**Kick-off: steel safe for pistols**

Sport shooters and small clubs need to keep pistols and ammunition at home, locked apart from each other. We will build a freestanding steel plate safe with an electronic lock, and a separately keyed ammunition box inside. Volume is 2,000 a year.

**Use**
- At least four pistols, lying or hanging. Each shelf carries 12 kg.
- At least 10 litres of ammunition, up to 30 kg, under its own key.
- No more than 450 wide, 600 high and 480 mm deep, everything included.
- 90 kg at most, so that two people can carry it upstairs.
- The door opens at least 150 degrees. The unlocked handle needs no more than 3 N m.
- Batteries are changed from outside without tools.
- Dry indoor rooms.

**Attack**
- A 3 mm pry blade must not enter the door gap.
- The door holds 5 kN of prying at any one bolt, and stays shut if the hinges are cut off.
- Forcing the handle must not break the lock. Drilling at the lock, or punching it off, must not free the door.
- Fixed to floor and wall from inside with M12 anchors, the safe holds a 2 kN pull at its top front edge.

**Fire**
- We want 30 minutes of protection for the contents. If the first issue can't give that, say so plainly.

**Must fit**
- An electronic safe lock on the universal footprint: 41.3 x 66.7 mm, M6 screws, 9 V. Its bolt bears 1,000 N sideways.

**Cost and maker**
- Works cost is 450 euros at most, lock included.
- The maker is a plate and sheet-metal works. Tooling money covers one small die. The works cuts wood-based panel and foam, but stocks neither mineral board nor fire seal.

---

Sizes are in mm. Widths and heights from the middle are given as ±; depth is measured back from the front face.

## What the brief turns into

- Prying: 5 kN on one bolt, pushing its tip rearward, away from the door plate.
- Forced handle: the lock's bolt bears 1,000 N, so something must give way first.
- Anchors: 2 kN at 520 high against wall anchors at 442 gives 2 x 520 / 442 / 2 = 1.2 kN each, ignoring the floor anchors.
- Mass: steel area is the budget.

## Decisions

**1. A body smaller than allowed.** At 450 x 600, the 6 mm shell alone would weigh 35 kg. At 390 x 520 it weighs 30 kg and still takes two shelves above the ammunition box. Body depth is 378, or 422 over the handle.

**2. 6 mm walls, a 4 mm back and a 12 mm door.** Walls of 8 mm would add about 10 kg. With a 6 mm back the safe would weigh about 90.7 kg and miss the limit. The back stands against the wall, so it gets 4 mm, which saves 384 x 514 x 2 mm³ of steel, or 3.1 kg. The door takes the attack, so it gets 12 mm; 15 would add 3 kg more.

**3. Two folded shell halves.** Four flat plates need four corner welds, each 359 long. One closed wrap would shut round the press brake's punch at its last bend. Two U-shaped halves need two butt welds, ground flush.

**4. A flush door on outside hinges.** A hinge hidden behind the frame stops the door near a right angle. With the axis 18 in front of the face, the door swings 201 degrees. Its gap is 2 at the sides and 1.4 above and below. With 2 there too, a door levered up would leave 4 at the bottom and let the 3 mm blade in; 1.4 leaves 2.8. The door's corners have a radius of 1, because 3 would leave 3.4 at the lower ones. The 12 mm hinge pins reach 20 up into the door's bushes, and the shut door can rise only 1.4, so it can't be lifted off.

**5. A stop behind the frame.** Flat bars of 20 x 10 stand 7 into the opening. The door shuts on two 3 mm silicone pads, and the bolts run 1.5 behind the bars. The clear opening is 296 x 426, which passes a 290 wide ammunition box.

**6. Six moving bolts, two fixed.** Four bolts at the lock side, one above and one below, are 30 in diameter. They overlap the stop by 13 at the side and 16 at the ends. Moving bolts at the hinge side would need a second carrier. Two fixed bolts with cone noses swing in behind the stop by 17 instead, and hold the door if the hinges are cut.
- Bolt: 5 kN at 28 from the case gives 140 N m; over 2,651 mm³ that is 53 MPa.
- Each bolt also runs in a second guide plate, because a 4 mm rim alone can't hold it square.

**7. A case just narrow enough to swing.** The case is 266 wide and reaches 79 behind the face. Its rear corner sweeps a radius of 320.1 about the hinge, and the stop's edge lies at 321.7.

**8. One quarter turn for everything.** A crank of 19 radius moves a folded carrier 26.9 sideways. Slanted slots in the carrier draw the upper and lower slides in by 20, which leaves their bolts 4 clear of the stop. A sprung ball holds both end positions.

**9. A handle that fails before the lock.** A 2 mm spring pin, rated at no less than 2.82 kN in double shear, joins handle and spindle. The weakest pin lets go at 2.82 kN x 6 mm = 17 N m.
- With a straight crank slot the arm against the lock is 13.4, and the lock would see 1,260 N.
- Leaning the slot 20 degrees makes the arm 18.3, and the load 920 N.
- With that pin alone, a wrench on the bare spindle would bypass it once it has sheared. So a second such pin joins spindle and crank inside the door, also 6 from the axis. The crank is otherwise free on the spindle, and its nut tightens against the spindle's shoulder, 0.2 clear of the crank. The wrench shears the second pin and turns the spindle idly, though a locksmith must open the safe afterwards.

**10. Lock protection in two layers.** A hardened 4 mm plate covers the lock, its bolt and the relocker's tip. The relocker is a sprung pin held up by a plate on the lock's back. If the lock is punched off, the pin drops 13 into the carrier's path. Its guide is welded to the door, so it stays.

**11. Lining and seal within the works' stock.** The lining is 12 mm plastic-faced MDF, which the works can rout. It hides the anchors, under push-in caps, and keeps pistols off the steel, but it burns. A 1.5 foam strip lies behind the door's edge, 1.5 clear of the stop, so it seals nothing. Both spaces can take mineral board and a fire seal later.

**12. Shelves carried by steel.** Pins sit in steel strips screwed through the lining to studs on the shell. At 150 N a shelf bends by 150 x 342 / 8 = 6.4 N m, or 0.7 MPa in the 15 mm board.

**13. A keypad on clips.** It pulls off its base by hand for new cells. The handle's bar passes above it.

## Making 2,000 a year

- **Plate and sheet:** laser cut and folded in S235, with holes clear of the bends. The frame's outer edge is rounded on the mill. Only the fascia is polished 304.
- **Stops and hinge blocks:** sawn from flat bar. The hinge blocks are milled to shape, reamed, and welded in line. Jigs set their height on frame and door to within 0.3 each, because the door has only 1.4 above and below.
- **Moving bolts:** turned from free-cutting steel and chromed. They are screwed on, so they needn't be weldable.
- **Fixed bolts, posts and drive pins:** turned from S235, because they are welded.
- **Spindle:** C45, turned. The crank is reamed to 12 to fit it, and both are drilled through together for the second pin. **Hinge pins:** 42CrMo4.
- **Hard plate:** O1 tool steel, hardened, held on studs and never welded.
- **Handle:** zinc die casting; this is where the one die goes.
- **Boards and shelves:** routed.
- **Hangers:** bent S355 wire, coated.
- **Bought:** electronic lock and keypad, lever lock, bushes, ball plunger, studs, shelf pins, caps and screws.

## Order of assembly

1. Weld stops and hinge blocks to the frame, then shell halves, studs and back. Grind and coat.
2. Weld studs, posts, guides, case and hinge blocks to the door plate, with mandrels through the bolt holes, and the fixed bolts to the case. Coat.
3. Fit bushes, fascia, hard plate and lock plate.
4. Pin the crank to its spindle on the bench. Fit slides, carrier, bolts, crank with spindle, and ball plunger, all greased, and pin on the handle.
5. Fit relocker, lock and keypad. Test the boltwork on the bench, then close the cover and fit pads and seal.
6. Tilt the lining boards in through the opening. The back's lining is in two halves, so that each can be turned flat inside.
7. Fit strips, box, shelves and hangers. Drop in the hinge pins and hang the door.

## Check against the brief

| Target | Verdict |
|---|---|
| 450 x 600 x 480 | Met: 390 x 520 x 422 over the handle |
| 90 kg | Not shown yet: about 87.6 kg as drawn leaves 2.4 kg, which plate rolled some 3 % thick, with weld and paint, would use up. The first safe must still be weighed, and the plate bought to a thickness limit |
| Four pistols | Met for pistols up to 244 x 171, two lying on each 342 x 244 shelf. Four can hang instead, with the upper shelf raised, if they reach no more than 140 below the bore. Longer match pistols need a trial fit |
| 12 kg a shelf | Met: 12 kg is 118 N; at 150 N the board sees 0.7 MPa, and each of the four pins carries 15 kg |
| 10 litres, 30 kg, own key | Met: 286 x 216 x 206 inside is 12.7 litres; the box stands on the floor |
| Door 150 degrees | Met: 201 |
| Handle 3 N m | To be tested: 80 N on the bolts x 20.2 mm arm is 1.6 N m, plus friction |
| Cells without tools | Met: the keypad pulls off its clips by hand |
| Dry indoor rooms | Met: the outside is painted or stainless, the boltwork plated and greased |
| 3 mm blade | To be tested: the gap is 2 at the sides, and a door levered up by 1.4 leaves 2 x 1.4 = 2.8 at the bottom. The blade must be tried on a lifted door, as cutting can use up the 0.2 left |
| 5 kN prying | To be tested: the bolt is at 53 MPa, but it levers on the case's 4 mm rim with 5 x 46 / 16 = 14 kN, or 120 MPa of bearing pressure, and the welds are unproven |
| Hinges cut | Met by layout: two fixed bolts, 17 behind the stop |
| Forced handle | To be tested: against 1,000 N, the lock sees 920 N before the handle's pin shears, and some 960 N before the crank's does, with pins of the least rated strength |
| Drilling, punching | To be tested |
| 2 kN on the anchors | To be tested in masonry, with the wall anchors on the 4 mm back |
| Fire, 30 minutes | Missed: MDF and foam give no rating. Mineral board and a fire seal must be bought in to replace them, the board's thickness worked out, and the safe proved in a furnace |
| Lock footprint | Met: four M6 threads at 41.3 x 66.7. Another make must also match this lock's case, bolt and rear threads |
| 450 euros | Not costed; served by flat blanks, stock bar, a bought lock and a single die. Parts and hours must be priced before release |

Weak spots that stay open:
- The locked door can be pulled forward 1.5, plus the bolts' play in their guides, before the bolts bear.
- The shear pins' rating is a minimum, and a handle's pin 8 % stronger, or a crank's pin 4 % stronger, uses up the lock's whole margin, so each batch must be sheared on test, and turned away above that. If too few pass, the crank's arm must grow. The loaded crank also rubs on the spindle. At a friction of 0.1 that adds 0.1 x 6 / 17, or about 4 %, to what the second pin lets through, so the test must be made on an assembled crank.
- The two shear pins are alike, so a forced handle may shear the inner one first. The safe then stays shut until a locksmith opens it.
- The boltwork needs its grease. I estimate that the slides would jam at a friction above 0.5.
- To hang pistols, the upper shelf must go up two holes. The capped hanger doesn't enter a .22 barrel.
- Drilling for the rear floor anchors needs the ammunition box out, or the safe moved aside.

design.py (build123d, millimetres) builds the pieces and their assembly, and ends with product, the parts list, where each made piece names the folder of its shop programs. Its other words: bodies: what moves as one, the first standing still; joins: how the copies of a body hold; joints: a tree, each at 0 in the pose drawn; after: joints that move first; holds_by: the pair that keeps a setting, or hand, or load; lifts_off: kept on by its weight, or free to be pulled out; stops: copies that meet at the end of a range; loops: pins that close a linkage; followers: pushed along until they touch; springs: their two ends; cables: drawn only; order: each copy with the way it comes from, and how far; show: about six seconds of the product at work; along: threaded on before the wire is fixed; carries: the load of its use; yearly: how many are made in a year; spec: the ratings, loads, sizes and flows of such a product; turn: leaves its place by turning. Part 1 of 2:

FILE: design.py
import math

from build123d import *


# x is measured from the middle, y back from the frame's face; on the door, z is measured from MID.
# Body
WIDTH, HEIGHT, DEPTH = 390, 520, 378
MID = HEIGHT / 2
WALL, WALL_R, BACK_T = 6, 8, 4
FRAME_T, BORDER, EDGE_R = 15, 40, 12
OPEN_W, OPEN_H = WIDTH - 2 * BORDER, HEIGHT - 2 * BORDER
STOP_W, STOP_T, STEP = 20, 10, 7
CLEAR_W, CLEAR_H = OPEN_W - 2 * STEP, OPEN_H - 2 * STEP
SHELL_L = DEPTH - FRAME_T - BACK_T
SHELL_Y = FRAME_T + SHELL_L / 2
ANCHOR_D = 14  # for the M12 hex-head anchor bolts that the installer sets, 10 high with their washers
FLOOR_ANCHOR = (110, 120)  # each way from the shell's middle
WALL_ANCHORS = [(s * 117, 182) for s in (-1, 1)]

# Lining and shelves
BOARD, BOARD_Y, BOARD_GAP = 12, 26, 1
ROOM_W, ROOM_H = WIDTH - 2 * (WALL + BOARD), HEIGHT - 2 * (WALL + BOARD)
BOARD_L, BACK_BOARD_H = DEPTH - BACK_T - BOARD_Y, ROOM_H / 2 - 1  # sides, roof and floor reach the back plate and frame its boards
CAP_D, CAP_HOLE = 41, 35
TAPPED_D, TAPPED_DEPTH, TAPPED_HOLE, ROOF_STUDS = 8, 9, 11, (180, 200)  # studs as high as the boards are thick
SHELF_W, SHELF_L, SHELF_T, SHELF_Y = 342, 244, 15, 116
TRIM_W, TRIM_T, TRIM_SLOT = 6, 1, SHELF_T + 0.4
PEG_D, PEG_PITCH, PEG_COUNT, PEG_SPAN = 5, 32, 7, 220  # 32 mm system holes
PEG_IN, PEG_COLLAR, PEG_OUT, PEG_PLAY = 7.5, 1.5, 7, 0.2
PEG_ROWS = [SHELF_Y + (SHELF_L + s * PEG_SPAN) / 2 for s in (-1, 1)]
NOTCH_W, NOTCH_L, NOTCH_DEPTH = 6, 10, 4
SHELF_Z = [245, 245 + 4 * PEG_PITCH]
PEG_RISE = NOTCH_DEPTH - PEG_D / 2
PEG_HOLES = [SHELF_Z[0] + PEG_RISE + PEG_PLAY / 2 + k * PEG_PITCH for k in range(PEG_COUNT)]
STRIP_W, STRIP_T, STRIP_Z, STRIP_SPAN = 20, 4, 343, 256
STRIP_SCREWS = [STRIP_Z + s * STRIP_SPAN / 2 for s in (-1, 1)]
WIRE_D, WIRE_R, HANGER_L, HANGER_LEG, HANGER_GAP, HANGER_TWIST = 5.5, 9, 230, 110, 30, 2
HOOK_GAP, HOOK_PINCH, FLARE_L, FLARE_ANGLE = 24, 3, 15, 25
HANGERS = [(-86, 247, 0, 30), (8, 250, 0, 36), (96, 250, 0, 36), (125, 239, 1, 0)]  # x, y, shelf, angle

# Ammunition box
BOX_W, BOX_H, BOX_L, BOX_T, BOX_Y = 290, 220, 210, 2, 132
BOX_STUDS = [(x, y) for x in (-60, 60) for y in (175, 295)]
BOX_Z = WALL + BOARD
BOX_STOP_L, BOX_STOP_W = 270, 20
FLAP_W, FLAP_H, FLAP_GAP, FLAP_Z = 264, 158, 1, 137
FLAP_HINGE, FLAP_HINGE_PITCH, FLAP_SWING = ((FLAP_W + FLAP_GAP) / 2, BOX_Y - 5.1), 100, 100.3
KEYHOLE = (-46, -15)
LEVER_L, LEVER_W, LEVER_T, LEVER_X, LEVER_THROW, LEVER_STUDS = 100, 60, 10, -78, 10, (80, 44)

# Door and hinges
DOOR_T, DOOR_GAP, DOOR_RISE = 12, 2, 1.4  # the gap at the sides, and the one above and below
DOOR_W, DOOR_H = OPEN_W - 2 * DOOR_GAP, OPEN_H - 2 * DOOR_RISE
DOOR_ANGLE, DOOR_SWING = 59, 201
HINGE_X, HINGE_Y, HINGE_PITCH = 172, -18, 266
HINGE_OUT, KNUCKLE_R = 30, 12
LEAF_L, LEAF_H = 68, 50
LUG_W, LUG_H, LUG_CHAMFER, LUG_BORE = 25, 40, 5, 27
PIN_D, PIN_OUT, PIN_PLAY = 12, 20, 0.1
BUSH_OD, BUSH_L, BUSH_FLANGE, BUSH_T = 18, 20, 24, 3
HINGE_Z = [MID + s * HINGE_PITCH / 2 - LEAF_H / 2 for s in (-1, 1)]
CASE_W, CASE_H, CASE_L, CASE_T, CASE_SEAM = 266, 402, 67, 4, 20
COVER_T, COVER_GAP = 1.5, 1
COVER_Y = DOOR_T + CASE_L - COVER_T
TAB_W, TAB_L, TAB_T, TAB_X, TAB_Z = 20, 16, 6, 70, 120
SEAL_W, SEAL_T, SEAL_IN = 10, 1.5, 2
SEAL_X, SEAL_Z = (DOOR_W - SEAL_W) / 2 - SEAL_IN, (DOOR_H - SEAL_W) / 2 - SEAL_IN
PAD_W, PAD_L, PAD_T = 12, 30, FRAME_T - DOOR_T
PAD_X, PAD_Z = (SEAL_W - PAD_W) / 2 - SEAL_X, SEAL_Z + (SEAL_W - PAD_L) / 2
FASCIA_W, FASCIA_H, FASCIA_T, FASCIA_AT = 232, 144, 1, (12, 25)

# Bolts and handle
BOLT_D, BOLT_L, BOLT_OUT, BOLT_Y, BOLT_PITCH, BOLT_HOLE, BOLT_TAP = 30, 50, 28, 41.5, 93, 31, 15
SIDE_BOLTS = [(k - 1.5) * BOLT_PITCH for k in range(4)]
TOP_BOLT_X, LOW_BOLT_X = -40, -20
END_BOLTS = [(TOP_BOLT_X, 1), (LOW_BOLT_X, -1)]
DOG_L, DOG_OUT, DOG_NOSE, DOG_TIP, DOG_Z = 60, 32, 17, 14, SIDE_BOLTS[-1]
DOG_X = CASE_W / 2 + DOG_OUT - DOG_L
HANDLE_X, KEYPAD_X, CONTROL_Z = -52, 48, 23
HUB_D, HANDLE_H, HANDLE_Y, BAR_L, BAR_W, BAR_T = 36, 42, -2, 124, 11, 8
HANDLE_WALL, RIB_T, BOSS_D, BOSS_Z, BORE_Z = 2.5, 3, 17, 3.3, 35
CROSS_PIN_D, CROSS_PIN_L, CROSS_PIN_Z = 2, 30, 14
PARTING_Z = HANDLE_H - BAR_T
KEYPAD_D, KEY_PITCH, KEY_ROWS = 101.6, 12, (1, -12)
PANEL_TOP, PANEL_FOOT = (14, 24.5), (-21, 31.5)
KEYPAD_SEAMS = [(32, 0.6, 0, 30), (16, 1.2, 0, 15), (-37, 0.6, 0, 30), (-41, 1.2, 7, 12)]  # height, width, start, length
KEYPAD_SCREWS, CABLE_D, KEYPAD_BASE_R, KEYPAD_BASE_T, CLIP_H = 40, 9, 46, 2.5, 14
CLIP_ANGLES, CLIP_ARC, SEAT_ARC = (30, 150, 270), 14, 14.5

# Boltwork
CRANK_R, TURN, END_STROKE = 19, 90, 20
SLOT_LEAN = 20  # of the crank's slot: it lengthens the crank's arm against the lock from 13 to 18
STROKE = 2 * CRANK_R * math.sin(math.radians(TURN / 2))
CRANK_PIN = (-STROKE / 2, CRANK_R * math.cos(math.radians(TURN / 2)))
CRANK_RISE = (CRANK_R - CRANK_PIN[1]) / math.cos(math.radians(SLOT_LEAN))
CROSS_WAY = Rot(0, 0, TURN / 2) * Rot(0, 90, 0)  # square to the crank's arm, for the pin that joins crank and spindle
PLATE_T, SLIDE_Y, CARRIER_Y, CRANK_Y, CRANK_T = 4, 17, 21.2, 26, 6
SLOT_W, POST_D, POST_FOOT, POST_L, CLIP_Y, PILOT_D, PILOT_L = 10.3, 9.9, 18, 19, 27.5, 6, 3
DRIVE_D, DRIVE_L, SPIGOT_D = 10, 4.5, 8
POST_Z, CAM_Z, ARM_POST = 75, 125, (72, -53)
POSTS = [(x, s * POST_Z) for x, s in END_BOLTS] + [ARM_POST]
STRAP_X, SLIDE_TOP = BOLT_L - BOLT_OUT - CASE_W / 2, CASE_H / 2 + BOLT_OUT - BOLT_L
STRAP_H, STRAP_W, WEB_H, SLIDE_W, FLANGE_Y = 316, 22, 276, 28, 55
SLIDE_END = POST_Z - 11  # the crank's pin passes under the upper slide's end
ARM_Z, ARM_END = -70, 100
DETENT_X, DETENT_Y, DETENT_W, DETENT_GAP = 45, CARRIER_Y + PLATE_T / 2, 20, 0.4
GUIDE_W, GUIDE_H, END_GUIDE_L, GUIDE_GAP = 52, 330, 56, 2
GUIDE_HOLE = BOLT_Y - DOOR_T - GUIDE_W / 2
SPINDLE_D, SPINDLE_L, SPINDLE_Y, COLLAR_D, CRANK_SEAT, TAIL_D, TAIL_L = 11.95, 50, 15.2, 16, 6.2, 8, 14  # the seat is longer than the crank is thick, so that the nut can't clamp it
COLLAR_L = CRANK_Y - SPINDLE_Y

# Lock on the universal footprint, 66.7 x 41.3 with M6 screws, and its relocker
LOCK_L, LOCK_W, LOCK_T, LOCK_HOLES, LOCK_SINK = 85, 61, 30, (41.3, 66.7), 6.5
TONGUE_W, TONGUE_T, TONGUE_OUT, TONGUE_THROW = 25, 8, 11, 8.5
HARD_T, HARD_UP, HARD_DOWN = 4, 53, 63
MOUNT_T, MOUNT_W, MOUNT_H, MOUNT_STUDS, MOUNT_HOLE = 8, 90, 86, (75, 66), 7
LOCK_Y = DOOR_T + HARD_T + MOUNT_T
GATE_Z, GATE_Y = CONTROL_Z - LOCK_L / 2 - 4, 48
RELOCK_X, RELOCK_Y, RELOCK_Z, RELOCK_D, RELOCK_L = 107, 42, GATE_Z + 3, 10, 70
YOKE_W, YOKE_H, YOKE_T, YOKE_Z = 20, 55, 3, 8.5
FORK_T, FORK_Z, FORK_SCREWS, NECK_D, NECK_W = 2, 44, 24, 6, 2.5
SPRING_D, SPRING_WIRE, SPRING_L, SPRING_FREE = 13, 1, 35, 58
SPRING_Z = YOKE_Z + YOKE_H / 2 - YOKE_T - SPRING_L

UP = (Align.CENTER, Align.CENTER, Align.MIN)
DOWN = (Align.CENTER, Align.CENTER, Align.MAX)
TABS = [(s * (CASE_W / 2 - CASE_T - TAB_L / 2), t * TAB_Z, 90) for s in (-1, 1) for t in (-1, 1)]
TABS += [(s * TAB_X, t * (CASE_H / 2 - CASE_T - TAB_L / 2), 0) for s in (-1, 1) for t in (-1, 1)]


def folded(plane, points, t, r, width):
    """A strip t thick, bent at inside radius r; the points give its middle line."""
    with BuildPart() as strip:
        with BuildSketch(plane):
            with BuildLine():
                FilletPolyline(*points, radius=r + t / 2)
            trace(line_width=t)
        extrude(amount=width / 2, both=True)
    return strip.part


def plate(w, h, t, r=0, holes=()):
    """A flat plate on z = 0, with holes given as (diameter, places)."""
    with BuildPart() as flat:
        with BuildSketch():
            RectangleRounded(w, h, r) if r else Rectangle(w, h)
            for d, places in holes:
                with Locations(*places):
                    Circle(d / 2, mode=Mode.SUBTRACT)
        extrude(amount=t)
    return flat.part


def turned(outline):
    """A round piece from its outline of (radius, z), closed along the axis."""
    with BuildPart() as body:
        with BuildSketch(Plane.XZ):
            Polygon((0, outline[0][1]), *outline, (0, outline[-1][1]), align=None)
        revolve(axis=Axis.Z)
    return body.part


def grid(w, h):
    return [(s * w / 2, t * h / 2) for s in (-1, 1) for t in (-1, 1)]


# Body


def make_shell_half():
    """One side with half of the roof and floor; the two halves are butt welded and ground flush."""
    x, z = (WIDTH - WALL) / 2, (HEIGHT - WALL) / 2
    with BuildPart() as shell:
        add(folded(Plane.XZ, [(0, z), (x, z), (x, -z), (0, -z)], WALL, WALL_R, SHELL_L))
        with Locations(*[(FLOOR_ANCHOR[0], s * FLOOR_ANCHOR[1], -z) for s in (-1, 1)]):
            Cylinder(ANCHOR_D / 2, WALL, mode=Mode.SUBTRACT)
    return shell.part


def make_back():
    # Laps half of the shell's end, and the weld fills the corner
    return plate(WIDTH - WALL, HEIGHT - WALL, BACK_T, WALL_R + WALL / 2, [(ANCHOR_D, WALL_ANCHORS)])


def make_frame():
    with BuildPart() as frame:
        with BuildSketch():
            RectangleRounded(WIDTH, HEIGHT, WALL + WALL_R)
        extrude(amount=FRAME_T)
        fillet(frame.edges().group_by(Axis.Z)[-1], EDGE_R)
        with BuildSketch():
            RectangleRounded(OPEN_W, OPEN_H, 3)
        extrude(amount=FRAME_T, mode=Mode.SUBTRACT)
    return frame.part


def make_stop_upright():
    return plate(STOP_W, CLEAR_H + 2 * STOP_W, STOP_T)


def make_stop_rail():
    return plate(CLEAR_W, STOP_W, STOP_T)


def make_hinge_lug():
    """The block on the frame; the origin is the mouth of its bore."""
    with BuildPart() as lug:
        with Locations((0, -HINGE_Y - HINGE_OUT / 2)):
            Box(LUG_W, HINGE_OUT, LUG_H, align=DOWN)
        chamfer(lug.edges().filter_by(Axis.Z).group_by(Axis.Y)[0], LUG_CHAMFER)
        Hole(PIN_D / 2, LUG_BORE)
    return lug.part


def make_hinge_leaf():
    """The block on the door; the origin is the mouth of its bore."""
    root, edge = KNUCKLE_R - LEAF_L, DOOR_W / 2 - HINGE_X
    with BuildPart() as leaf:
        with BuildSketch() as plan:
            Polygon((root, -KNUCKLE_R), (KNUCKLE_R, -KNUCKLE_R), (KNUCKLE_R, KNUCKLE_R), (edge, KNUCKLE_R), (edge, -HINGE_Y), (root, -HINGE_Y), align=None)
            fillet(plan.vertices().group_by(Axis.X)[-1].sort_by(Axis.Y)[-1], KNUCKLE_R)
        extrude(amount=LEAF_H)
        Hole(BUSH_OD / 2, BUSH_L)
    return leaf.part


JOURNAL_R = (PIN_D - PIN_PLAY) / 2
HINGE_PIN = [(JOURNAL_R - 1, -LUG_BORE), (JOURNAL_R, 1 - LUG_BORE), (JOURNAL_R, PIN_OUT - 1), (JOURNAL_R - 1, PIN_OUT)]


def make_hinge_pin():
    """Stands loose and greased in the lug; the hung door shuts it in."""
    return turned(HINGE_PIN)




def make_side_board():
    rows = [y - BOARD_Y - BOARD_L / 2 for y in PEG_ROWS]
    pegs, studs = ([(y, z - MID) for y in rows for z in heights] for heights in (PEG_HOLES, STRIP_SCREWS))
    return plate(BOARD_L, HEIGHT - 2 * (WALL + WALL_R), BOARD, holes=[(PEG_D + 2, pegs), (TAPPED_HOLE, studs)])


def make_roof_board():
    return plate(ROOM_W - 2 * BOARD_GAP, BOARD_L, BOARD, holes=[(TAPPED_HOLE, grid(*ROOF_STUDS))])


def make_floor_board():
    middle = BOARD_Y + BOARD_L / 2
    anchors = [(x, y + SHELL_Y - middle) for x, y in grid(2 * FLOOR_ANCHOR[0], 2 * FLOOR_ANCHOR[1])]
    return plate(ROOM_W - 2 * BOARD_GAP, BOARD_L, BOARD, holes=[(CAP_HOLE, anchors), (TAPPED_HOLE, [(x, y - middle) for x, y in BOX_STUDS])])


def make_back_board():
    """The upper half of the back's lining, so that it passes the opening; the joint lies behind the lower shelf."""
    return plate(ROOM_W - 2 * BOARD_GAP, BACK_BOARD_H, BOARD, holes=[(CAP_HOLE, [(x, z - BACK_BOARD_H / 2) for x, z in WALL_ANCHORS])])


def make_low_back_board():
    return plate(ROOM_W - 2 * BOARD_GAP, BACK_BOARD_H, BOARD)


def make_door_board():
    with BuildPart() as board:
        with BuildSketch():
            RectangleRounded(CASE_W - 2 * CASE_T - 4, CASE_H - 2 * CASE_T - 4, 4)
            with Locations(*[Location((x, z), turn) for x, z, turn in TABS]):
                RectangleRounded(TAB_W + 12, TAB_L + 12, 9, mode=Mode.SUBTRACT)
        extrude(amount=BOARD)
    return board.part


def make_shelf_strip():
    """Screwed through the lining to the shell; the shelf pins slip into its holes by hand."""
    pegs, screws = ([(0, z - STRIP_Z) for z in heights] for heights in (PEG_HOLES, STRIP_SCREWS))
    return plate(STRIP_W, STRIP_SPAN + STRIP_W, STRIP_T, 3, [(PEG_D + PEG_PLAY, pegs), (7, screws)])


def make_shelf():
    """Underside up; its notches sit over the pins, so that it can't slide."""
    with BuildPart() as shelf:
        Box(SHELF_W, SHELF_L, SHELF_T, align=UP)
        with BuildSketch(Plane.XY.offset(SHELF_T)), GridLocations(SHELF_W, PEG_SPAN, 2, 2):
            SlotOverall(2 * NOTCH_L, NOTCH_W)
        extrude(amount=-NOTCH_DEPTH, mode=Mode.SUBTRACT)
    return shelf.part


def make_shelf_trim():
    with BuildPart() as trim:
        with BuildSketch(Plane.YZ):
            Rectangle(TRIM_W, TRIM_SLOT + 2 * TRIM_T, align=(Align.MIN, Align.CENTER))
            with Locations((TRIM_T, 0)):
                Rectangle(TRIM_W, TRIM_SLOT, align=(Align.MIN, Align.CENTER), mode=Mode.SUBTRACT)
        extrude(amount=SHELF_W / 2, both=True)
    return trim.part


BARREL_LEG = Rot(0, HANGER_TWIST, 0) * Pos(-HANGER_GAP, HANGER_LEG - HANGER_L / 2)
HOOK_NECK = Vector(HOOK_GAP, HANGER_L / 2) + Vector(0, FLARE_L - HANGER_LEG).rotate(Axis.Z, -HOOK_PINCH)
HOOK_TIP = HOOK_NECK + Vector(0, -FLARE_L).rotate(Axis.Z, FLARE_ANGLE - HOOK_PINCH)


def make_hanger():
    """One hook springs over a shelf's trim and grips the shelf, the other takes the pistol's barrel."""
    end = HANGER_L / 2
    hooks = ((Rot(), [(HOOK_GAP, end), HOOK_NECK, HOOK_TIP]),
             (Rot(0, HANGER_TWIST, 0) * Rot(0, 0, 180), [(HANGER_GAP, end), (HANGER_GAP, end - HANGER_LEG)]))
    with BuildPart() as hanger:
        for turn, points in hooks:
            with BuildLine(Plane(turn)) as hook:
                FilletPolyline((0, 0), (0, end), *points, radius=WIRE_R)
            with BuildSketch(Plane.XZ):
                Circle(WIRE_D / 2)
            sweep(path=hook.line)
    return hanger.part


# Ammunition box; the origin of hood and tray is the middle of the box's underside


def make_box_hood():
    y, z = (BOX_L - BOX_T) / 2, BOX_H - BOX_T / 2
    with BuildPart() as hood:
        add(folded(Plane.YZ, [(-y, 0), (-y, z), (BOX_L / 2, z)], BOX_T, BOX_T, BOX_W))
        with BuildSketch(Plane.XZ.offset(y)):
            with Locations((0, FLAP_Z - BOX_Z)):
                RectangleRounded(FLAP_W + 2 * FLAP_GAP, FLAP_H + 2 * FLAP_GAP, 2)
        extrude(amount=BOX_T, both=True, mode=Mode.SUBTRACT)
    return hood.part


def make_box_tray():
    x, top = (BOX_W - BOX_T) / 2, BOX_H - BOX_T
    with BuildPart() as tray:
        add(folded(Plane.XZ, [(-x, top), (-x, BOX_T / 2), (x, BOX_T / 2), (x, top)], BOX_T, BOX_T, BOX_L - 2 * BOX_T))
        fillet(tray.edges().filter_by(Axis.X).group_by(Axis.Z)[-1].group_by(Axis.Y)[0], BOX_T + 0.5)
        with Locations(*[(x, y - BOX_Y - BOX_L / 2) for x, y in BOX_STUDS]):
            Hole(4, BOX_T)
        with Locations((0, SHELL_Y + FLOOR_ANCHOR[1] - BOX_Y - BOX_L / 2)), GridLocations(2 * FLOOR_ANCHOR[0], 0, 2, 1):
            Hole(CAP_HOLE / 2 + 1, BOX_T)  # a socket reaches the rear anchors through these
    return tray.part


def make_box_back():
    return plate(BOX_W, BOX_H - BOX_T, BOX_T)


def make_box_stop():
    return plate(BOX_STOP_L, BOX_STOP_W, BOX_T, 2)


def make_box_door():
    with BuildPart() as flap:
        with BuildSketch():
            RectangleRounded(FLAP_W, FLAP_H, 1.5)
            with Locations(KEYHOLE):
                Rectangle(24, 3.5, mode=Mode.SUBTRACT)  # for a double-bitted key
                Circle(3, mode=Mode.SUBTRACT)
        extrude(amount=BOX_T)
    return flap.part


# Door; flat pieces have x to the right, y up and z toward the outside


def make_door_plate():
    screws = [(KEYPAD_X, CONTROL_Z + s * KEYPAD_SCREWS / 2) for s in (-1, 1)]
    with BuildPart() as leaf:
        add(plate(DOOR_W, DOOR_H, DOOR_T, 1, [(BUSH_OD, [(HANDLE_X, CONTROL_Z)]), (CABLE_D, [(KEYPAD_X, CONTROL_Z)]), (4, screws)]))
        with Locations(*POSTS):
            Hole(PILOT_D / 2, PILOT_L + 0.5)  # blind, from behind: they locate the guide posts
    return leaf.part

def case_half(side):
    x, z = side * (CASE_W - CASE_T) / 2, (CASE_H - CASE_T) / 2
    return folded(Plane.XZ, [(CASE_SEAM, z), (x, z), (x, -z), (CASE_SEAM, -z)], CASE_T, CASE_T, CASE_L)


def make_bolt_case_lock_side():
    y = BOLT_Y - DOOR_T - CASE_L / 2
    with BuildPart() as case:
        add(case_half(-1))
        with BuildSketch(Plane.YZ):
            with Locations(*[(y, z) for z in SIDE_BOLTS]):
                Circle(BOLT_HOLE / 2)
        extrude(amount=-CASE_W, mode=Mode.SUBTRACT)
        with Locations(*[(x, y, s * CASE_H / 2) for x, s in END_BOLTS]):
            Cylinder(BOLT_HOLE / 2, 2 * CASE_T, mode=Mode.SUBTRACT)
    return case.part


def make_bolt_case_hinge_side():
    with BuildPart() as case:
        add(case_half(1))
        with BuildSketch(Plane.YZ):
            with Locations(*[(BOLT_Y - DOOR_T - CASE_L / 2, s * DOG_Z) for s in (-1, 1)]):
                Circle(BOLT_D / 2 + 0.2)
        extrude(amount=CASE_W, mode=Mode.SUBTRACT)
    return case.part


def make_bolt_guide():
    return plate(GUIDE_W, GUIDE_H, CASE_T, holes=[(BOLT_HOLE, [(GUIDE_HOLE, z) for z in SIDE_BOLTS])])


def make_end_guide():
    """The second bearing of the upper, the lower or a fixed bolt."""
    return plate(END_GUIDE_L, GUIDE_W, CASE_T, holes=[(BOLT_HOLE, [(0, GUIDE_HOLE)])])


def make_cover_tab():
    return plate(TAB_W, TAB_L, TAB_T, holes=[(5, [(0, 0)])])

def make_cover():
    inset = 2 * (CASE_T + COVER_GAP)
    return plate(CASE_W - inset, CASE_H - inset, COVER_T, CASE_T, [(6.5, [(x, z) for x, z, _ in TABS])])


def make_seal_upright():
    return plate(SEAL_W, 2 * SEAL_Z + SEAL_W, SEAL_T)


def make_seal_short_upright():
    """Runs between the pads."""
    return plate(SEAL_W, 2 * PAD_Z - PAD_L, SEAL_T)


def make_door_pad():
    """The door shuts on these, flush with the frame and with its bolts 1.5 clear of the stop."""
    return plate(PAD_W, PAD_L, PAD_T)


def make_seal_rail():
    return plate(2 * SEAL_X - SEAL_W, SEAL_W, SEAL_T)


def make_fascia():
    x, z = KEYPAD_X - FASCIA_AT[0], CONTROL_Z - FASCIA_AT[1]
    screws = [(x, z + s * KEYPAD_SCREWS / 2) for s in (-1, 1)]
    return plate(FASCIA_W, FASCIA_H, FASCIA_T, 3, [(BUSH_OD + 1, [(HANDLE_X - FASCIA_AT[0], z)]), (CABLE_D + 3, [(x, z)]), (5, screws)])


# Boltwork

BOLT = [(BOLT_D / 2 - 1, 0), (BOLT_D / 2, 1), (BOLT_D / 2, BOLT_L - 1), (BOLT_D / 2 - 1, BOLT_L)]
FIXED_BOLT = [(BOLT_D / 2, 0), (BOLT_D / 2, DOG_L - DOG_NOSE), (DOG_TIP / 2, DOG_L)]  # the cone swings in behind the stop
GUIDE_POST = [(POST_FOOT / 2, -PILOT_L), (POST_FOOT / 2, SLIDE_Y - DOOR_T), (POST_D / 2, SLIDE_Y - DOOR_T), (POST_D / 2, POST_L - 0.7), (POST_D / 2 - 0.7, POST_L)]
DRIVE_PIN = [(DRIVE_D / 2, -DRIVE_L), (DRIVE_D / 2, 0), (SPIGOT_D / 2 - 0.1, 0), (SPIGOT_D / 2 - 0.1, PLATE_T - 0.5), (SPIGOT_D / 2 - 0.6, PLATE_T)]
JOURNAL = [(COLLAR_D / 2, 0), (SPINDLE_D / 2, 0), (SPINDLE_D / 2, SPINDLE_L - 1), (SPINDLE_D / 2 - 1, SPINDLE_L)]
NUT_Z = -COLLAR_L - CRANK_SEAT
TAIL = [(TAIL_D / 2 - 1, NUT_Z - TAIL_L), (TAIL_D / 2, NUT_Z - TAIL_L + 1), (TAIL_D / 2, NUT_Z), (SPINDLE_D / 2, NUT_Z), (SPINDLE_D / 2, -COLLAR_L), (COLLAR_D / 2, -COLLAR_L)]
RELOCKER_PIN = [(RELOCK_D / 2 - 0.7, 0), (RELOCK_D / 2, 0.7), (RELOCK_D / 2, RELOCK_L - 0.7), (RELOCK_D / 2 - 0.7, RELOCK_L)]
# Grooves: diameter, lower z, width
POST_GROOVE = (8, CLIP_Y - DOOR_T, 1.05)  # DIN 6799 8
POST_PILOT = (PILOT_D - 0.1, -PILOT_L, PILOT_L)
THREAD_RELIEF = (6.2, NUT_Z - 2, 2)
CLIP_GROOVE = (8, SPRING_Z - RELOCK_Z - 1.05, 1.05)  # DIN 6799 8
NECK = (NECK_D, FORK_Z - RELOCK_Z - NECK_W, NECK_W)
SPINDLE_PIN_Z = SPINDLE_Y - HANDLE_Y + CROSS_PIN_Z


def grooved(outline, *grooves):
    with BuildPart() as pin:
        add(turned(outline))
        for d, z, width in grooves:
            with BuildSketch(Plane.XZ):
                with Locations((d / 2, z)):
                    Rectangle(2 * d, width, align=Align.MIN)
            revolve(axis=Axis.Z, mode=Mode.SUBTRACT)
    return pin.part


def make_bolt():
    with BuildPart() as bolt:
        add(turned(BOLT))
        Hole(3, BOLT_TAP)
        Hole(2.5, BOLT_TAP + 3)
    return bolt.part


def make_fixed_bolt():
    return turned(FIXED_BOLT)


def make_guide_post():
    return grooved(GUIDE_POST, POST_GROOVE, POST_PILOT)


def make_drive_pin():
    return turned(DRIVE_PIN)


def make_carrier():
    """Carries the side bolts; its slanted slots drive the upper and lower bolts, and the lock stands between its two tabs."""
    bend, mid = 2 * PLATE_T, PLATE_T / 2
    left, upper, lower, arm = STRAP_X + STRAP_W / 2, TOP_BOLT_X + 12, LOW_BOLT_X + 16, GATE_Z - bend - PLATE_T
    tabs = [(2, KEYPAD_X - TONGUE_W / 2 - 1), (KEYPAD_X + TONGUE_W / 2 + 1, ARM_END)]
    with BuildPart() as carrier:
        with BuildSketch():
            Polygon((left, -WEB_H / 2), (lower, -WEB_H / 2), (lower, ARM_Z), (ARM_END, ARM_Z), (ARM_END, arm), (upper, arm), (upper, WEB_H / 2), (left, WEB_H / 2), align=None)
            # The upper slot and the arm's guide it, and the arm's ends stop it; the lower one stays clear of its post.
            for (x, z), (longer, wider) in zip(POSTS, ((2, 0), (2, 1), (0, 0))):
                with Locations((x - STROKE / 2, z)):
                    SlotOverall(STROKE + POST_D + longer, SLOT_W + wider, mode=Mode.SUBTRACT)
            for x, s in END_BOLTS:
                with Locations((x - STROKE / 2, s * (CAM_Z - END_STROKE / 2))):
                    SlotCenterToCenter(math.hypot(STROKE, END_STROKE) + 2, SLOT_W, rotation=s * math.degrees(math.atan2(END_STROKE, STROKE)), mode=Mode.SUBTRACT)
            with Locations((HANDLE_X - STROKE / 2, CONTROL_Z)):
                SlotCenterToCenter(STROKE + 2, COLLAR_D + 1.5, mode=Mode.SUBTRACT)
            # The crank's pin comes back to its slot's lower end at both ends of the turn.
            with Locations(Location((HANDLE_X + CRANK_PIN[0], CONTROL_Z + CRANK_PIN[1]), SLOT_LEAN)), Locations((0, CRANK_RISE / 2)):
                SlotCenterToCenter(CRANK_RISE + 0.6, SLOT_W, rotation=90, mode=Mode.SUBTRACT)
            with Locations((DETENT_X, ARM_Z), (DETENT_X - STROKE, ARM_Z)):
                Polygon((-2.5, 0), (2.5, 0), (0, 1.45), align=None, mode=Mode.SUBTRACT)
        extrude(amount=-PLATE_T)
        add(folded(Plane.XZ, [(STRAP_X + STRAP_W, -mid), (STRAP_X + mid, -mid), (STRAP_X + mid, CARRIER_Y - FLANGE_Y)], PLATE_T, PLATE_T, STRAP_H))
        for a, b in tabs:
            add(folded(Plane.YZ.offset((a + b) / 2), [(arm, -mid), (GATE_Z - mid, -mid), (GATE_Z - mid, CARRIER_Y - GATE_Y)], PLATE_T, PLATE_T, b - a))
        with Locations(Plane.YZ.offset(STRAP_X)), Locations(*[(z, CARRIER_Y - BOLT_Y) for z in SIDE_BOLTS]):
            Hole(3.5, PLATE_T)
    return carrier.part


def make_slide():
    mid = PLATE_T / 2
    with BuildPart() as slide:
        add(folded(Plane.YZ, [(SLIDE_END, -mid), (SLIDE_TOP - mid, -mid), (SLIDE_TOP - mid, SLIDE_Y - FLANGE_Y)], PLATE_T, PLATE_T, SLIDE_W))
        with BuildSketch():
            with Locations((0, POST_Z + END_STROKE / 2)):
                SlotOverall(END_STROKE + POST_D + 2, SLOT_W, rotation=90)
            with Locations((0, CAM_Z)):
                Circle(SPIGOT_D / 2)
        extrude(amount=-PLATE_T, mode=Mode.SUBTRACT)
        with Locations(Plane.XZ.offset(-SLIDE_TOP)), Locations((0, SLIDE_Y - BOLT_Y)):
            Hole(3.5, PLATE_T)
    return slide.part


def make_crank():
    """Only its shear pin holds it to the spindle's turn."""
    with BuildPart() as crank:
        with BuildSketch():
            SlotCenterPoint((CRANK_PIN[0] / 2, CRANK_PIN[1] / 2), CRANK_PIN, 24)
            Circle(PIN_D / 2, mode=Mode.SUBTRACT)
            with Locations(CRANK_PIN):
                Circle(SPIGOT_D / 2, mode=Mode.SUBTRACT)
        extrude(amount=CRANK_T)
        with Locations(Pos(0, 0, CRANK_T / 2) * CROSS_WAY):
            Hole(CROSS_PIN_D / 2)
    return crank.part


def make_spindle():
    with BuildPart() as spindle:
        add(grooved(TAIL + JOURNAL, THREAD_RELIEF))
        with Locations(Location((0, 0, SPINDLE_PIN_Z), (90, 0, 0)), Pos(0, 0, -COLLAR_L - CRANK_T / 2) * CROSS_WAY):
            Hole(CROSS_PIN_D / 2)
    return spindle.part


def handle_outside():
    with BuildPart() as handle:
        with BuildSketch(Plane.XY.offset(PARTING_Z)) as plan:
            Circle(HUB_D / 2)
            Rectangle(BAR_W, BAR_L)
            fillet(plan.vertices().filter_by(lambda v: abs(v.X) < BAR_W), 2.5)
        extrude(amount=BAR_T, taper=1.5)
        fillet(handle.edges().group_by(Axis.Z)[-1], 1.5)
        Cone(HUB_D / 2 - 0.6, HUB_D / 2, PARTING_Z, align=UP)
    return handle.part


def handle_casting():
    # Cored from behind to an even wall, with a ribbed boss for the spindle
    floor = HANDLE_H - HANDLE_WALL
    with BuildPart() as handle:
        add(handle_outside())
        with BuildSketch():
            Circle(HUB_D / 2 - HANDLE_WALL)
        extrude(amount=BOSS_Z, taper=3, mode=Mode.SUBTRACT)
        with BuildSketch(Plane.XY.offset(BOSS_Z)) as cores:
            Circle(HUB_D / 2 - HANDLE_WALL - 0.3)
            Circle(BOSS_D / 2, mode=Mode.SUBTRACT)
            Rectangle(RIB_T, HUB_D, mode=Mode.SUBTRACT)
            fillet(cores.vertices(), 2)
            Circle(PIN_D / 2 - 0.25)
        extrude(amount=floor - BOSS_Z, taper=1, mode=Mode.SUBTRACT)
        with BuildSketch(Plane.XY.offset(PARTING_Z)):
            with GridLocations(0, (BAR_L + HUB_D) / 2 - 1, 1, 2):
                SlotOverall((BAR_L - HUB_D) / 2 - 2 * HANDLE_WALL, BAR_W - 2 * HANDLE_WALL, rotation=90)
        extrude(amount=floor - PARTING_Z, taper=3, mode=Mode.SUBTRACT)
        fillet(handle.edges().filter_by_position(Axis.Z, floor - 0.01, floor + 0.01), 0.8)
    return handle.part


def make_handle():
    with BuildPart() as handle:
        add(handle_casting())
        add(turned([(PIN_D / 2, 0), (PIN_D / 2, BORE_Z), (1, BORE_Z + 3)]), mode=Mode.SUBTRACT)
        with Locations(Location((0, 0, CROSS_PIN_Z), (90, 0, 0))):
            Hole(CROSS_PIN_D / 2)  # right through the ribs, so that a punch drives the pin out
    return handle.part


def make_detent_lug():
    return plate(DETENT_W, 2 * (DETENT_Y - DOOR_T), MOUNT_T, holes=[(8, [(0, 0)])])


def make_hard_plate():
    """Shields the lock, its bolt in the carrier's gate and, with its toe, the relocker's tip; the origin is the lock's middle."""
    side, toe, instep = MOUNT_W / 2, RELOCK_X - KEYPAD_X + YOKE_W / 2, RELOCK_Z - CONTROL_Z
    with BuildPart() as shield:
        with BuildSketch() as outline:
            Polygon((-side - 5, -HARD_DOWN), (toe, -HARD_DOWN), (toe, instep), (side, instep), (side, HARD_UP), (-side - 5, HARD_UP), align=None)
            fillet(outline.vertices(), 4)
            Circle(CABLE_D / 2, mode=Mode.SUBTRACT)
            with GridLocations(*MOUNT_STUDS, 2, 2):
                Circle(4.25, mode=Mode.SUBTRACT)
        extrude(amount=HARD_T)
    return shield.part


def make_lock_plate():
    return plate(MOUNT_W, MOUNT_H, MOUNT_T, 5, [(MOUNT_HOLE, grid(*MOUNT_STUDS)), (CABLE_D, [(0, 0)]), (6, grid(*LOCK_HOLES))])


def make_relocker_guide():
    """Welded to the door itself, so that it stays when the lock or the lock's plate is punched off."""
    y, z = (YOKE_H - YOKE_T) / 2, DOOR_T - RELOCK_Y
    with BuildPart() as guide:
        add(folded(Plane.YZ, [(-y, z - 10), (-y, -YOKE_T / 2), (y, -YOKE_T / 2), (y, z - 10)], YOKE_T, YOKE_T, YOKE_W))
        with Locations(Location((0, 0, z), (90, 0, 0))):
            Hole(RELOCK_D / 2 + 0.25)
    return guide.part


def make_relocker_pin():
    return grooved(RELOCKER_PIN, CLIP_GROOVE, NECK)


def make_relocker_spring():
    with BuildPart() as spring:
        Cylinder(SPRING_D / 2, SPRING_L, align=UP)
        Hole(SPRING_D / 2 - SPRING_WIRE)
    return spring.part


def make_relocker_plate():
    """Lies on the lock's back; its fork holds the relocker pin up by the neck."""
    x, top, reach = RELOCK_X - KEYPAD_X, FORK_Z - CONTROL_Z, LOCK_Y + LOCK_T - RELOCK_Y
    half = top - 3 * FORK_T
    with BuildPart() as fork:
        with BuildSketch():
            with Locations((-FORK_SCREWS, 0)):
                Rectangle(FORK_SCREWS + x, 2 * half, align=(Align.MIN, Align.CENTER))
            with GridLocations(FORK_SCREWS, 0, 2, 1):
                Circle(2.25, mode=Mode.SUBTRACT)
        extrude(amount=-FORK_T)
        add(folded(Plane.YZ.offset(x), [(-half, -FORK_T / 2), (top - FORK_T / 2, -FORK_T / 2), (top - FORK_T / 2, reach + 3)], FORK_T, FORK_T, YOKE_W))
        with BuildSketch(Plane.XZ.offset(-top)):
            with Locations((x, reach + 3)):
                SlotCenterToCenter(6.6, NECK_D + 0.6, rotation=90)
        extrude(amount=FORK_T, mode=Mode.SUBTRACT)
    return fork.part


# Bought units


def make_lock_case():
    with BuildPart() as case:
        add(plate(LOCK_W, LOCK_L, LOCK_T, 5))
        with Locations(Plane.XY.offset(LOCK_T)):
            with GridLocations(*LOCK_HOLES, 2, 2):
                CounterBoreHole(3.4, 5.6, LOCK_SINK)
            with GridLocations(FORK_SCREWS, 0, 2, 1):
                Hole(2, 10)
        with Locations((0, LOCK_L / 2, 3 + TONGUE_T / 2)):
            Box(TONGUE_W + 0.2, 60, TONGUE_T + 0.2, mode=Mode.SUBTRACT)
    return case.part


def make_lock_bolt():
    with BuildPart() as tongue:
        with Locations((0, LOCK_L / 2 + TONGUE_OUT, 3)):
            Box(TONGUE_W, TONGUE_OUT + 30 - TONGUE_THROW, TONGUE_T, align=(Align.CENTER, Align.MAX, Align.MIN))
    return tongue.part


def make_keypad_base():
    """Its barbs slope both ways, so that the keypad pulls off by hand for a change of cells."""
    r = KEYPAD_BASE_R
    with BuildPart() as base:
        Cylinder(r, KEYPAD_BASE_T, align=UP)
        for angle in CLIP_ANGLES:
            with BuildSketch(Plane.XZ.rotated((0, 0, angle - CLIP_ARC / 2))):
                Polygon((r - 1.5, 0), (r, 0), (r, CLIP_H - 4), (r + 0.8, CLIP_H - 3), (r, CLIP_H), (r - 1.5, CLIP_H), align=None)
            revolve(axis=Axis.Z, revolution_arc=CLIP_ARC)
        Hole(CABLE_D / 2)
        with GridLocations(0, KEYPAD_SCREWS, 1, 2):
            Hole(2.25)
    return base.part


def make_keypad():
    r = KEYPAD_D / 2
    slope = math.degrees(math.atan2(PANEL_FOOT[1] - PANEL_TOP[1], PANEL_TOP[0] - PANEL_FOOT[0]))
    panel = Plane(Location((0, *PANEL_TOP), (-slope, 0, 0))).offset(-0.4)
    with BuildPart() as keypad:
        with BuildSketch(Plane.YZ) as side:
            Polygon((-r - 1, 0), (r + 1, 0), (r + 1, 20), (18, 29.5), PANEL_TOP, PANEL_FOOT, (-r - 1, 25), align=None)
            fillet(side.vertices().filter_by(lambda v: abs(v.X) < 30), 1.5)
        extrude(amount=r + 1, both=True)
        Cylinder(r, 40, align=UP, mode=Mode.INTERSECT)
        with BuildSketch(panel), Locations((0, -19)):
            Rectangle(84, 32)
        extrude(amount=1, mode=Mode.SUBTRACT)
        with BuildSketch(panel), Locations(*[(0, z - PANEL_TOP[0]) for z in KEY_ROWS]), GridLocations(KEY_PITCH, 0, 6, 1):
            RectangleRounded(9.5, 10.5, 3)
        extrude(amount=2)
        with Locations((0, -37, 27)):
            Cylinder(5.5, 5, align=UP, mode=Mode.SUBTRACT)
        for y, width, z, length in KEYPAD_SEAMS:
            with BuildSketch(Plane.XY.offset(z)):
                Circle(r + 1)
                Circle(r - 0.8, mode=Mode.SUBTRACT)
                with Locations((0, y)):
                    Rectangle(2 * KEYPAD_D, width, mode=Mode.INTERSECT)
            extrude(amount=length, mode=Mode.SUBTRACT)
        Cylinder(KEYPAD_BASE_R + 0.2, CLIP_H + 1, align=UP, mode=Mode.SUBTRACT)
        for angle in CLIP_ANGLES:  # a seat for each barb keeps the keypad upright
            with BuildSketch(Plane.XZ.rotated((0, 0, angle - SEAT_ARC / 2))), Locations((KEYPAD_BASE_R, CLIP_H)):
                Polygon((0, -4), (1.2, -2.5), (1.2, 1), (0, 1), align=None)
            revolve(axis=Axis.Z, revolution_arc=SEAT_ARC, mode=Mode.SUBTRACT)
    return keypad.part


def make_cable_bush():
    with BuildPart() as bush:
        add(turned([(4, -22), (4, 0), (5.5, 0), (5.5, 0.8)]))
        Hole(3)
    return bush.part


def make_lever_lock_case():
    with BuildPart() as case:
        add(plate(LEVER_L, LEVER_W, LEVER_T, 3))
        with Locations(Plane.XY.rotated((180, 0, 0))), GridLocations(*LEVER_STUDS, 2, 2):
            CounterBoreHole(3.4, 4.2, 1.5)
        with Locations((KEYHOLE[0] - LEVER_X, 0)):
            Box(24, 4, 16, mode=Mode.SUBTRACT)
            Hole(3.2, 8)
        with Locations((-LEVER_L / 2, 0, 3.5)):
            Box(60, 24.2, 5.2, mode=Mode.SUBTRACT)
    return case.part


def make_lever_lock_bolt():
    with BuildPart() as bolt:
        with Locations((-LEVER_L / 2 - 3, 0, 3.5)):
            Box(32, 24, 5, align=(Align.MIN, Align.CENTER, Align.CENTER))
    return bolt.part


def bullet_half():
    with BuildPart() as half:
        with Locations((0, 0, 0.5)):
            Cylinder(5, 19.5, align=UP)
        fillet(half.edges().sort_by(Axis.Z)[-1], 3.6)
    return half.part


def make_box_hinge_lower():
    with BuildPart() as lower:
        add(bullet_half(), rotation=(180, 0, 0))
        Cylinder(4.5, 1)  # the brass ring
        Cylinder(2.75, 14, align=UP)
    return lower.part


def make_box_hinge_upper():
    with BuildPart() as upper:
        add(bullet_half())
        Hole(2.85, 15)
    return upper.part


def make_bush():
    with BuildPart() as bush:
        add(turned([(BUSH_OD / 2 - 0.4, BUSH_T - BUSH_L), (BUSH_OD / 2, BUSH_T - BUSH_L + 0.4), (BUSH_OD / 2, 0), (BUSH_FLANGE / 2, 0), (BUSH_FLANGE / 2, BUSH_T)]))
        Hole(PIN_D / 2)
    return bush.part


def make_plunger():
    with BuildPart() as body:
        add(turned([(3.4, -16), (4, -15.4), (4, -0.6), (3.4, 0)]))
        Hole(2.3, 4.6)
        with Locations((0, 0, -16)):
            Box(8, 1.2, 3, mode=Mode.SUBTRACT)
    return body.part


def make_plunger_ball():
    with BuildPart() as ball:
        with Locations((0, 0, -0.75)):
            Sphere(2.25)
    return ball.part


def make_spring_pin():
    r, end = CROSS_PIN_D / 2, CROSS_PIN_L / 2
    with BuildPart() as pin:
        add(turned([(r - 0.2, -end), (r, 0.45 - end), (r, end - 0.45), (r - 0.2, end)]))
        Hole(r - 0.4)
        with Locations((r, 0)):
            Box(CROSS_PIN_D, 0.24, CROSS_PIN_L, mode=Mode.SUBTRACT)
    return pin.part


def make_weld_stud():
    return turned([(3.75, 0), (3.75, 1), (2.7, 1), (2.7, 2), (3, 2), (3, 19.4), (2.4, 20)])


def make_tapped_stud():
    r = TAPPED_D / 2
    with BuildPart() as stud:
        add(turned([(r + 0.75, 0), (r + 0.75, 1), (r, 1), (r, BOARD)]))
        with Locations((0, 0, BOARD)):
            Hole(3, TAPPED_DEPTH)
    return stud.part

def make_shelf_pin():
    r, tip = PEG_D / 2, PEG_COLLAR + PEG_OUT
    return turned([(r - 0.5, -PEG_IN), (r, 0.5 - PEG_IN), (r, 0), (r + 1, 0), (r + 1, PEG_COLLAR), (r, PEG_COLLAR), (r, tip - 0.5), (r - 0.5, tip)])


def make_anchor_cap():
    """Its slit skirt springs into the board's hole."""
    r = CAP_HOLE / 2
    with BuildPart() as cap:
        add(turned([(r - 0.5, -10), (r + 0.3, -8), (r + 0.3, 0), (CAP_D / 2, 0), (CAP_D / 2, 1.5)]))
        fillet(cap.edges().sort_by(Axis.Z)[-1], 1.2)
        Cylinder(r - 1.2, 10, align=DOWN, mode=Mode.SUBTRACT)
        with PolarLocations(r, 8):
            Box(4, 2, 10, align=DOWN, mode=Mode.SUBTRACT)
    return cap.part


def make_hanger_cap():
    with BuildPart() as cap:
        add(turned([(WIRE_D / 2 + 1, -20), (WIRE_D / 2 + 1, 3)]))
        fillet(cap.edges().sort_by(Axis.Z)[-1], 3)
        Cylinder(WIRE_D / 2, 20, align=DOWN, mode=Mode.SUBTRACT)
    return cap.part


def cap_screw(length):
    with BuildPart() as screw:
        add(turned([(2.4, -length), (3, 0.6 - length), (3, 0), (5, 0), (5, 5.4), (4.5, 6)]))
        with BuildSketch(Plane.XY.offset(6)):
            RegularPolygon(2.5, 6, major_radius=False)
        extrude(amount=-3.3, mode=Mode.SUBTRACT)
    return screw.part

def pan_screw(d, length, head, high):
    with BuildPart() as screw:
        add(turned([(0.38 * d, -length), (d / 2, 0.12 * d - length), (d / 2, 0), (head / 2, 0), (head / 2, high)]))
        fillet(screw.edges().sort_by(Axis.Z)[-1], high / 2)
        with Locations((0, 0, high)), PolarLocations(0, 2, angular_range=180):
            Box(d, d / 5, high, mode=Mode.SUBTRACT)
    return screw.part


def lock_nut(d, flats, hexagon, high):
    with BuildPart() as nut:
        with BuildSketch():
            RegularPolygon(flats / 2, 6, major_radius=False)
        extrude(amount=hexagon)
        Cylinder(0.45 * flats, high, align=UP)
        Hole(d / 2)
    return nut.part


def washer(bore, outside, t):
    with BuildPart() as ring:
        Cylinder(outside / 2, t, align=UP)
        Hole(bore / 2)
    return ring.part


def e_clip(groove, t):
    with BuildPart() as clip:
        add(washer(groove, 2 * groove, t))
        with Locations((groove, 0)):
            Box(2 * groove, 0.84 * groove, 4 * t, mode=Mode.SUBTRACT)
    return clip.part


# Places. OUT turns a piece's z toward the outside of the door, IN toward the safe's room.
OUT, IN, RIGHT, LEFT = Rot(90, 0, 0), Rot(-90, 0, 0), Rot(0, 90, 0), Rot(0, -90, 0)
ACROSS = Location(Plane.YZ)
SWUNG = Pos(HINGE_X, HINGE_Y) * Rot(0, 0, DOOR_ANGLE) * Pos(-HINGE_X, -HINGE_Y)
# The tapped studs on the shell: eight for the shelf strips, four for the roof board, four for the box
TAPPED = [Pos(s * (WIDTH / 2 - WALL), y, z) * Rot(0, -90 * s, 0) for s in (-1, 1) for y in PEG_ROWS for z in STRIP_SCREWS]
TAPPED += [Pos(x, BOARD_Y + BOARD_L / 2 + y, HEIGHT - WALL) * Rot(180, 0, 0) for x, y in grid(*ROOF_STUDS)]
TAPPED += [Pos(x, y, WALL) for x, y in BOX_STUDS]


def body(x, y, z):
    return Pos(x, y, MID + z)


def door(x, y, z):
    return SWUNG * body(x, y, z)


def at(x, y, z):
    return list(door(x, y, z).position)


def way(x, y, z):
    return list((Rot(0, 0, DOOR_ANGLE) * Pos(x, y, z)).position)


def copies(name, last, first=1):
    return [f"{name}-{k}" for k in range(first, last + 1)]


def put(names, side, travel, **more):
    return {"put": [names] if isinstance(names, str) else names, "from": side, "travel": travel, **more}


def carried_in(names, *moves, **more):
    return {"put": names, "path": [*moves, [0, -DEPTH, 0]], **more}


def tilted_in(name, pivot, axis, angle, *moves):
    return {"put": [name], "turn": {"at": pivot, "axis": axis, "angle": angle}, "path": [*moves, [0, -2 * DEPTH, 0]]}


if __name__ == "__main__":
    bolts = [door(STRAP_X, BOLT_Y, z) * LEFT for z in SIDE_BOLTS]
    ends = [door(TOP_BOLT_X, 0, 0), door(LOW_BOLT_X, 0, 0) * Rot(0, 180, 0)]
    bolts += [end * Pos(0, BOLT_Y, SLIDE_TOP) for end in ends]
    hangers = [Pos(x, y, SHELF_Z[k] + SHELF_T + WIRE_D / 2) * Rot(0, 0, angle) for x, y, k, angle in HANGERS]
    lever_lock = Pos(LEVER_X, BOX_Y + BOX_T, FLAP_Z + KEYHOLE[1]) * IN
    lock = door(KEYPAD_X, LOCK_Y, CONTROL_Z) * IN
    studs = [door(KEYPAD_X + x, DOOR_T, CONTROL_Z + z) * IN for x, z in grid(*MOUNT_STUDS)] + [lever_lock * Pos(x, y) for x, y in grid(*LEVER_STUDS)]
    box_hinges = [Pos(*FLAP_HINGE, FLAP_Z + s * FLAP_HINGE_PITCH / 2) for s in (-1, 1)]
    spindle = door(HANDLE_X, 0, CONTROL_Z)
    plunger = door(DETENT_X, DETENT_Y, ARM_Z - DETENT_GAP)
    board_y = BOARD_Y + BOARD_L / 2
    assembly = Compound(children=[
        body(0, FRAME_T, 0) * OUT * make_frame(),  # Frame-1
        *[body(0, SHELL_Y, 0) * Rot(0, 0, angle) * make_shell_half() for angle in (0, 180)],  # Shell half
        body(0, DEPTH, 0) * OUT * make_back(),  # Back-1
        *[body(s * (CLEAR_W + STOP_W) / 2, FRAME_T + STOP_T, 0) * OUT * make_stop_upright() for s in (-1, 1)],  # Stop upright
        *[body(0, FRAME_T + STOP_T, s * (CLEAR_H + STOP_W) / 2) * OUT * make_stop_rail() for s in (-1, 1)],  # Stop rail
        *[Pos(HINGE_X, HINGE_Y, z - BUSH_T) * make_hinge_lug() for z in HINGE_Z],  # Hinge lug
        *[Pos(HINGE_X, HINGE_Y, z - BUSH_T) * make_hinge_pin() for z in HINGE_Z],  # Hinge pin
        *[place * make_tapped_stud() for place in TAPPED],  # Tapped stud
        *[body(x, board_y, 0) * ACROSS * make_side_board() for x in (-ROOM_W / 2 - BOARD, ROOM_W / 2)],  # Side board
        Pos(0, board_y, HEIGHT - WALL - BOARD) * make_roof_board(),  # Roof board-1
        Pos(0, board_y, WALL) * make_floor_board(),  # Floor board-1
        body(0, DEPTH - BACK_T, BACK_BOARD_H / 2) * OUT * make_back_board(),  # Back board-1
        body(0, DEPTH - BACK_T, -BACK_BOARD_H / 2) * OUT * make_low_back_board(),  # Low back board-1
        *[body(x, DEPTH - BACK_T - BOARD, z) * OUT * make_anchor_cap() for x, z in WALL_ANCHORS],  # Anchor cap
        *[Pos(s * FLOOR_ANCHOR[0], SHELL_Y + t * FLOOR_ANCHOR[1], z) * make_anchor_cap() for t, z in ((-1, BOX_Z), (1, BOX_Z + BOX_T)) for s in (-1, 1)],  # Anchor cap
        *[Pos(x, y, STRIP_Z) * ACROSS * make_shelf_strip() for x in (-ROOM_W / 2, ROOM_W / 2 - STRIP_T) for y in PEG_ROWS],  # Shelf strip
        *[place * Pos(0, 0, BOARD) * washer(6.4, 18, 1.6) for place in TAPPED[8:12]],  # Lining washer
        *[place * Pos(0, 0, BOARD + grip) * cap_screw(10) for place, grip in zip(TAPPED, [STRIP_T] * 8 + [1.6] * 4)],  # Lining screw
        *[Pos(0, SHELF_Y + SHELF_L / 2, z + SHELF_T) * Rot(0, 180, 0) * make_shelf() for z in SHELF_Z],  # Shelf
        *[Pos(0, SHELF_Y - TRIM_T, z + SHELF_T / 2) * make_shelf_trim() for z in SHELF_Z],  # Shelf trim
        *[Pos(s * (ROOM_W / 2 - STRIP_T), y, z + PEG_RISE) * Rot(0, -90 * s, 0) * make_shelf_pin() for z in SHELF_Z for s in (-1, 1) for y in PEG_ROWS],  # Shelf pin
        *[place * make_hanger() for place in hangers],  # Hanger
        *[place * BARREL_LEG * IN * make_hanger_cap() for place in hangers],  # Hanger cap
        Pos(0, BOX_Y + BOX_L / 2, BOX_Z) * make_box_tray(),  # Box tray-1
        Pos(0, BOX_Y + BOX_L / 2, BOX_Z) * make_box_hood(),  # Box hood-1
        Pos(0, BOX_Y + BOX_L, BOX_Z + (BOX_H - BOX_T) / 2) * OUT * make_box_back(),  # Box back-1
        *[Pos(0, BOX_Y + BOX_T, FLAP_Z + s * (FLAP_H / 2 + BOX_STOP_W / 4)) * IN * make_box_stop() for s in (-1, 1)],  # Box stop
        Pos(0, BOX_Y + BOX_T, FLAP_Z) * OUT * make_box_door(),  # Box door-1
        *[place * make_box_hinge_lower() for place in box_hinges],  # Box hinge lower
        *[place * make_box_hinge_upper() for place in box_hinges],  # Box hinge upper
        lever_lock * make_lever_lock_case(),  # Lever lock-1
        lever_lock * make_lever_lock_bolt(),  # Lever lock bolt-1
        *[Pos(x, y, BOX_Z + BOX_T) * washer(6.4, 12, 1.6) for x, y in BOX_STUDS],  # Box washer
        *[Pos(x, y, BOX_Z + BOX_T + 1.6) * cap_screw(10) for x, y in BOX_STUDS],  # Box screw
        door(0, DOOR_T, 0) * OUT * make_door_plate(),  # Door plate-1
        *[door(HINGE_X, HINGE_Y, z - MID) * make_hinge_leaf() for z in HINGE_Z],  # Hinge leaf
        *[door(HINGE_X, HINGE_Y, z - MID) * Rot(180, 0, 0) * make_bush() for z in HINGE_Z],  # Hinge bush
        door(0, DOOR_T + CASE_L / 2, 0) * make_bolt_case_lock_side(),  # Bolt case lock side-1
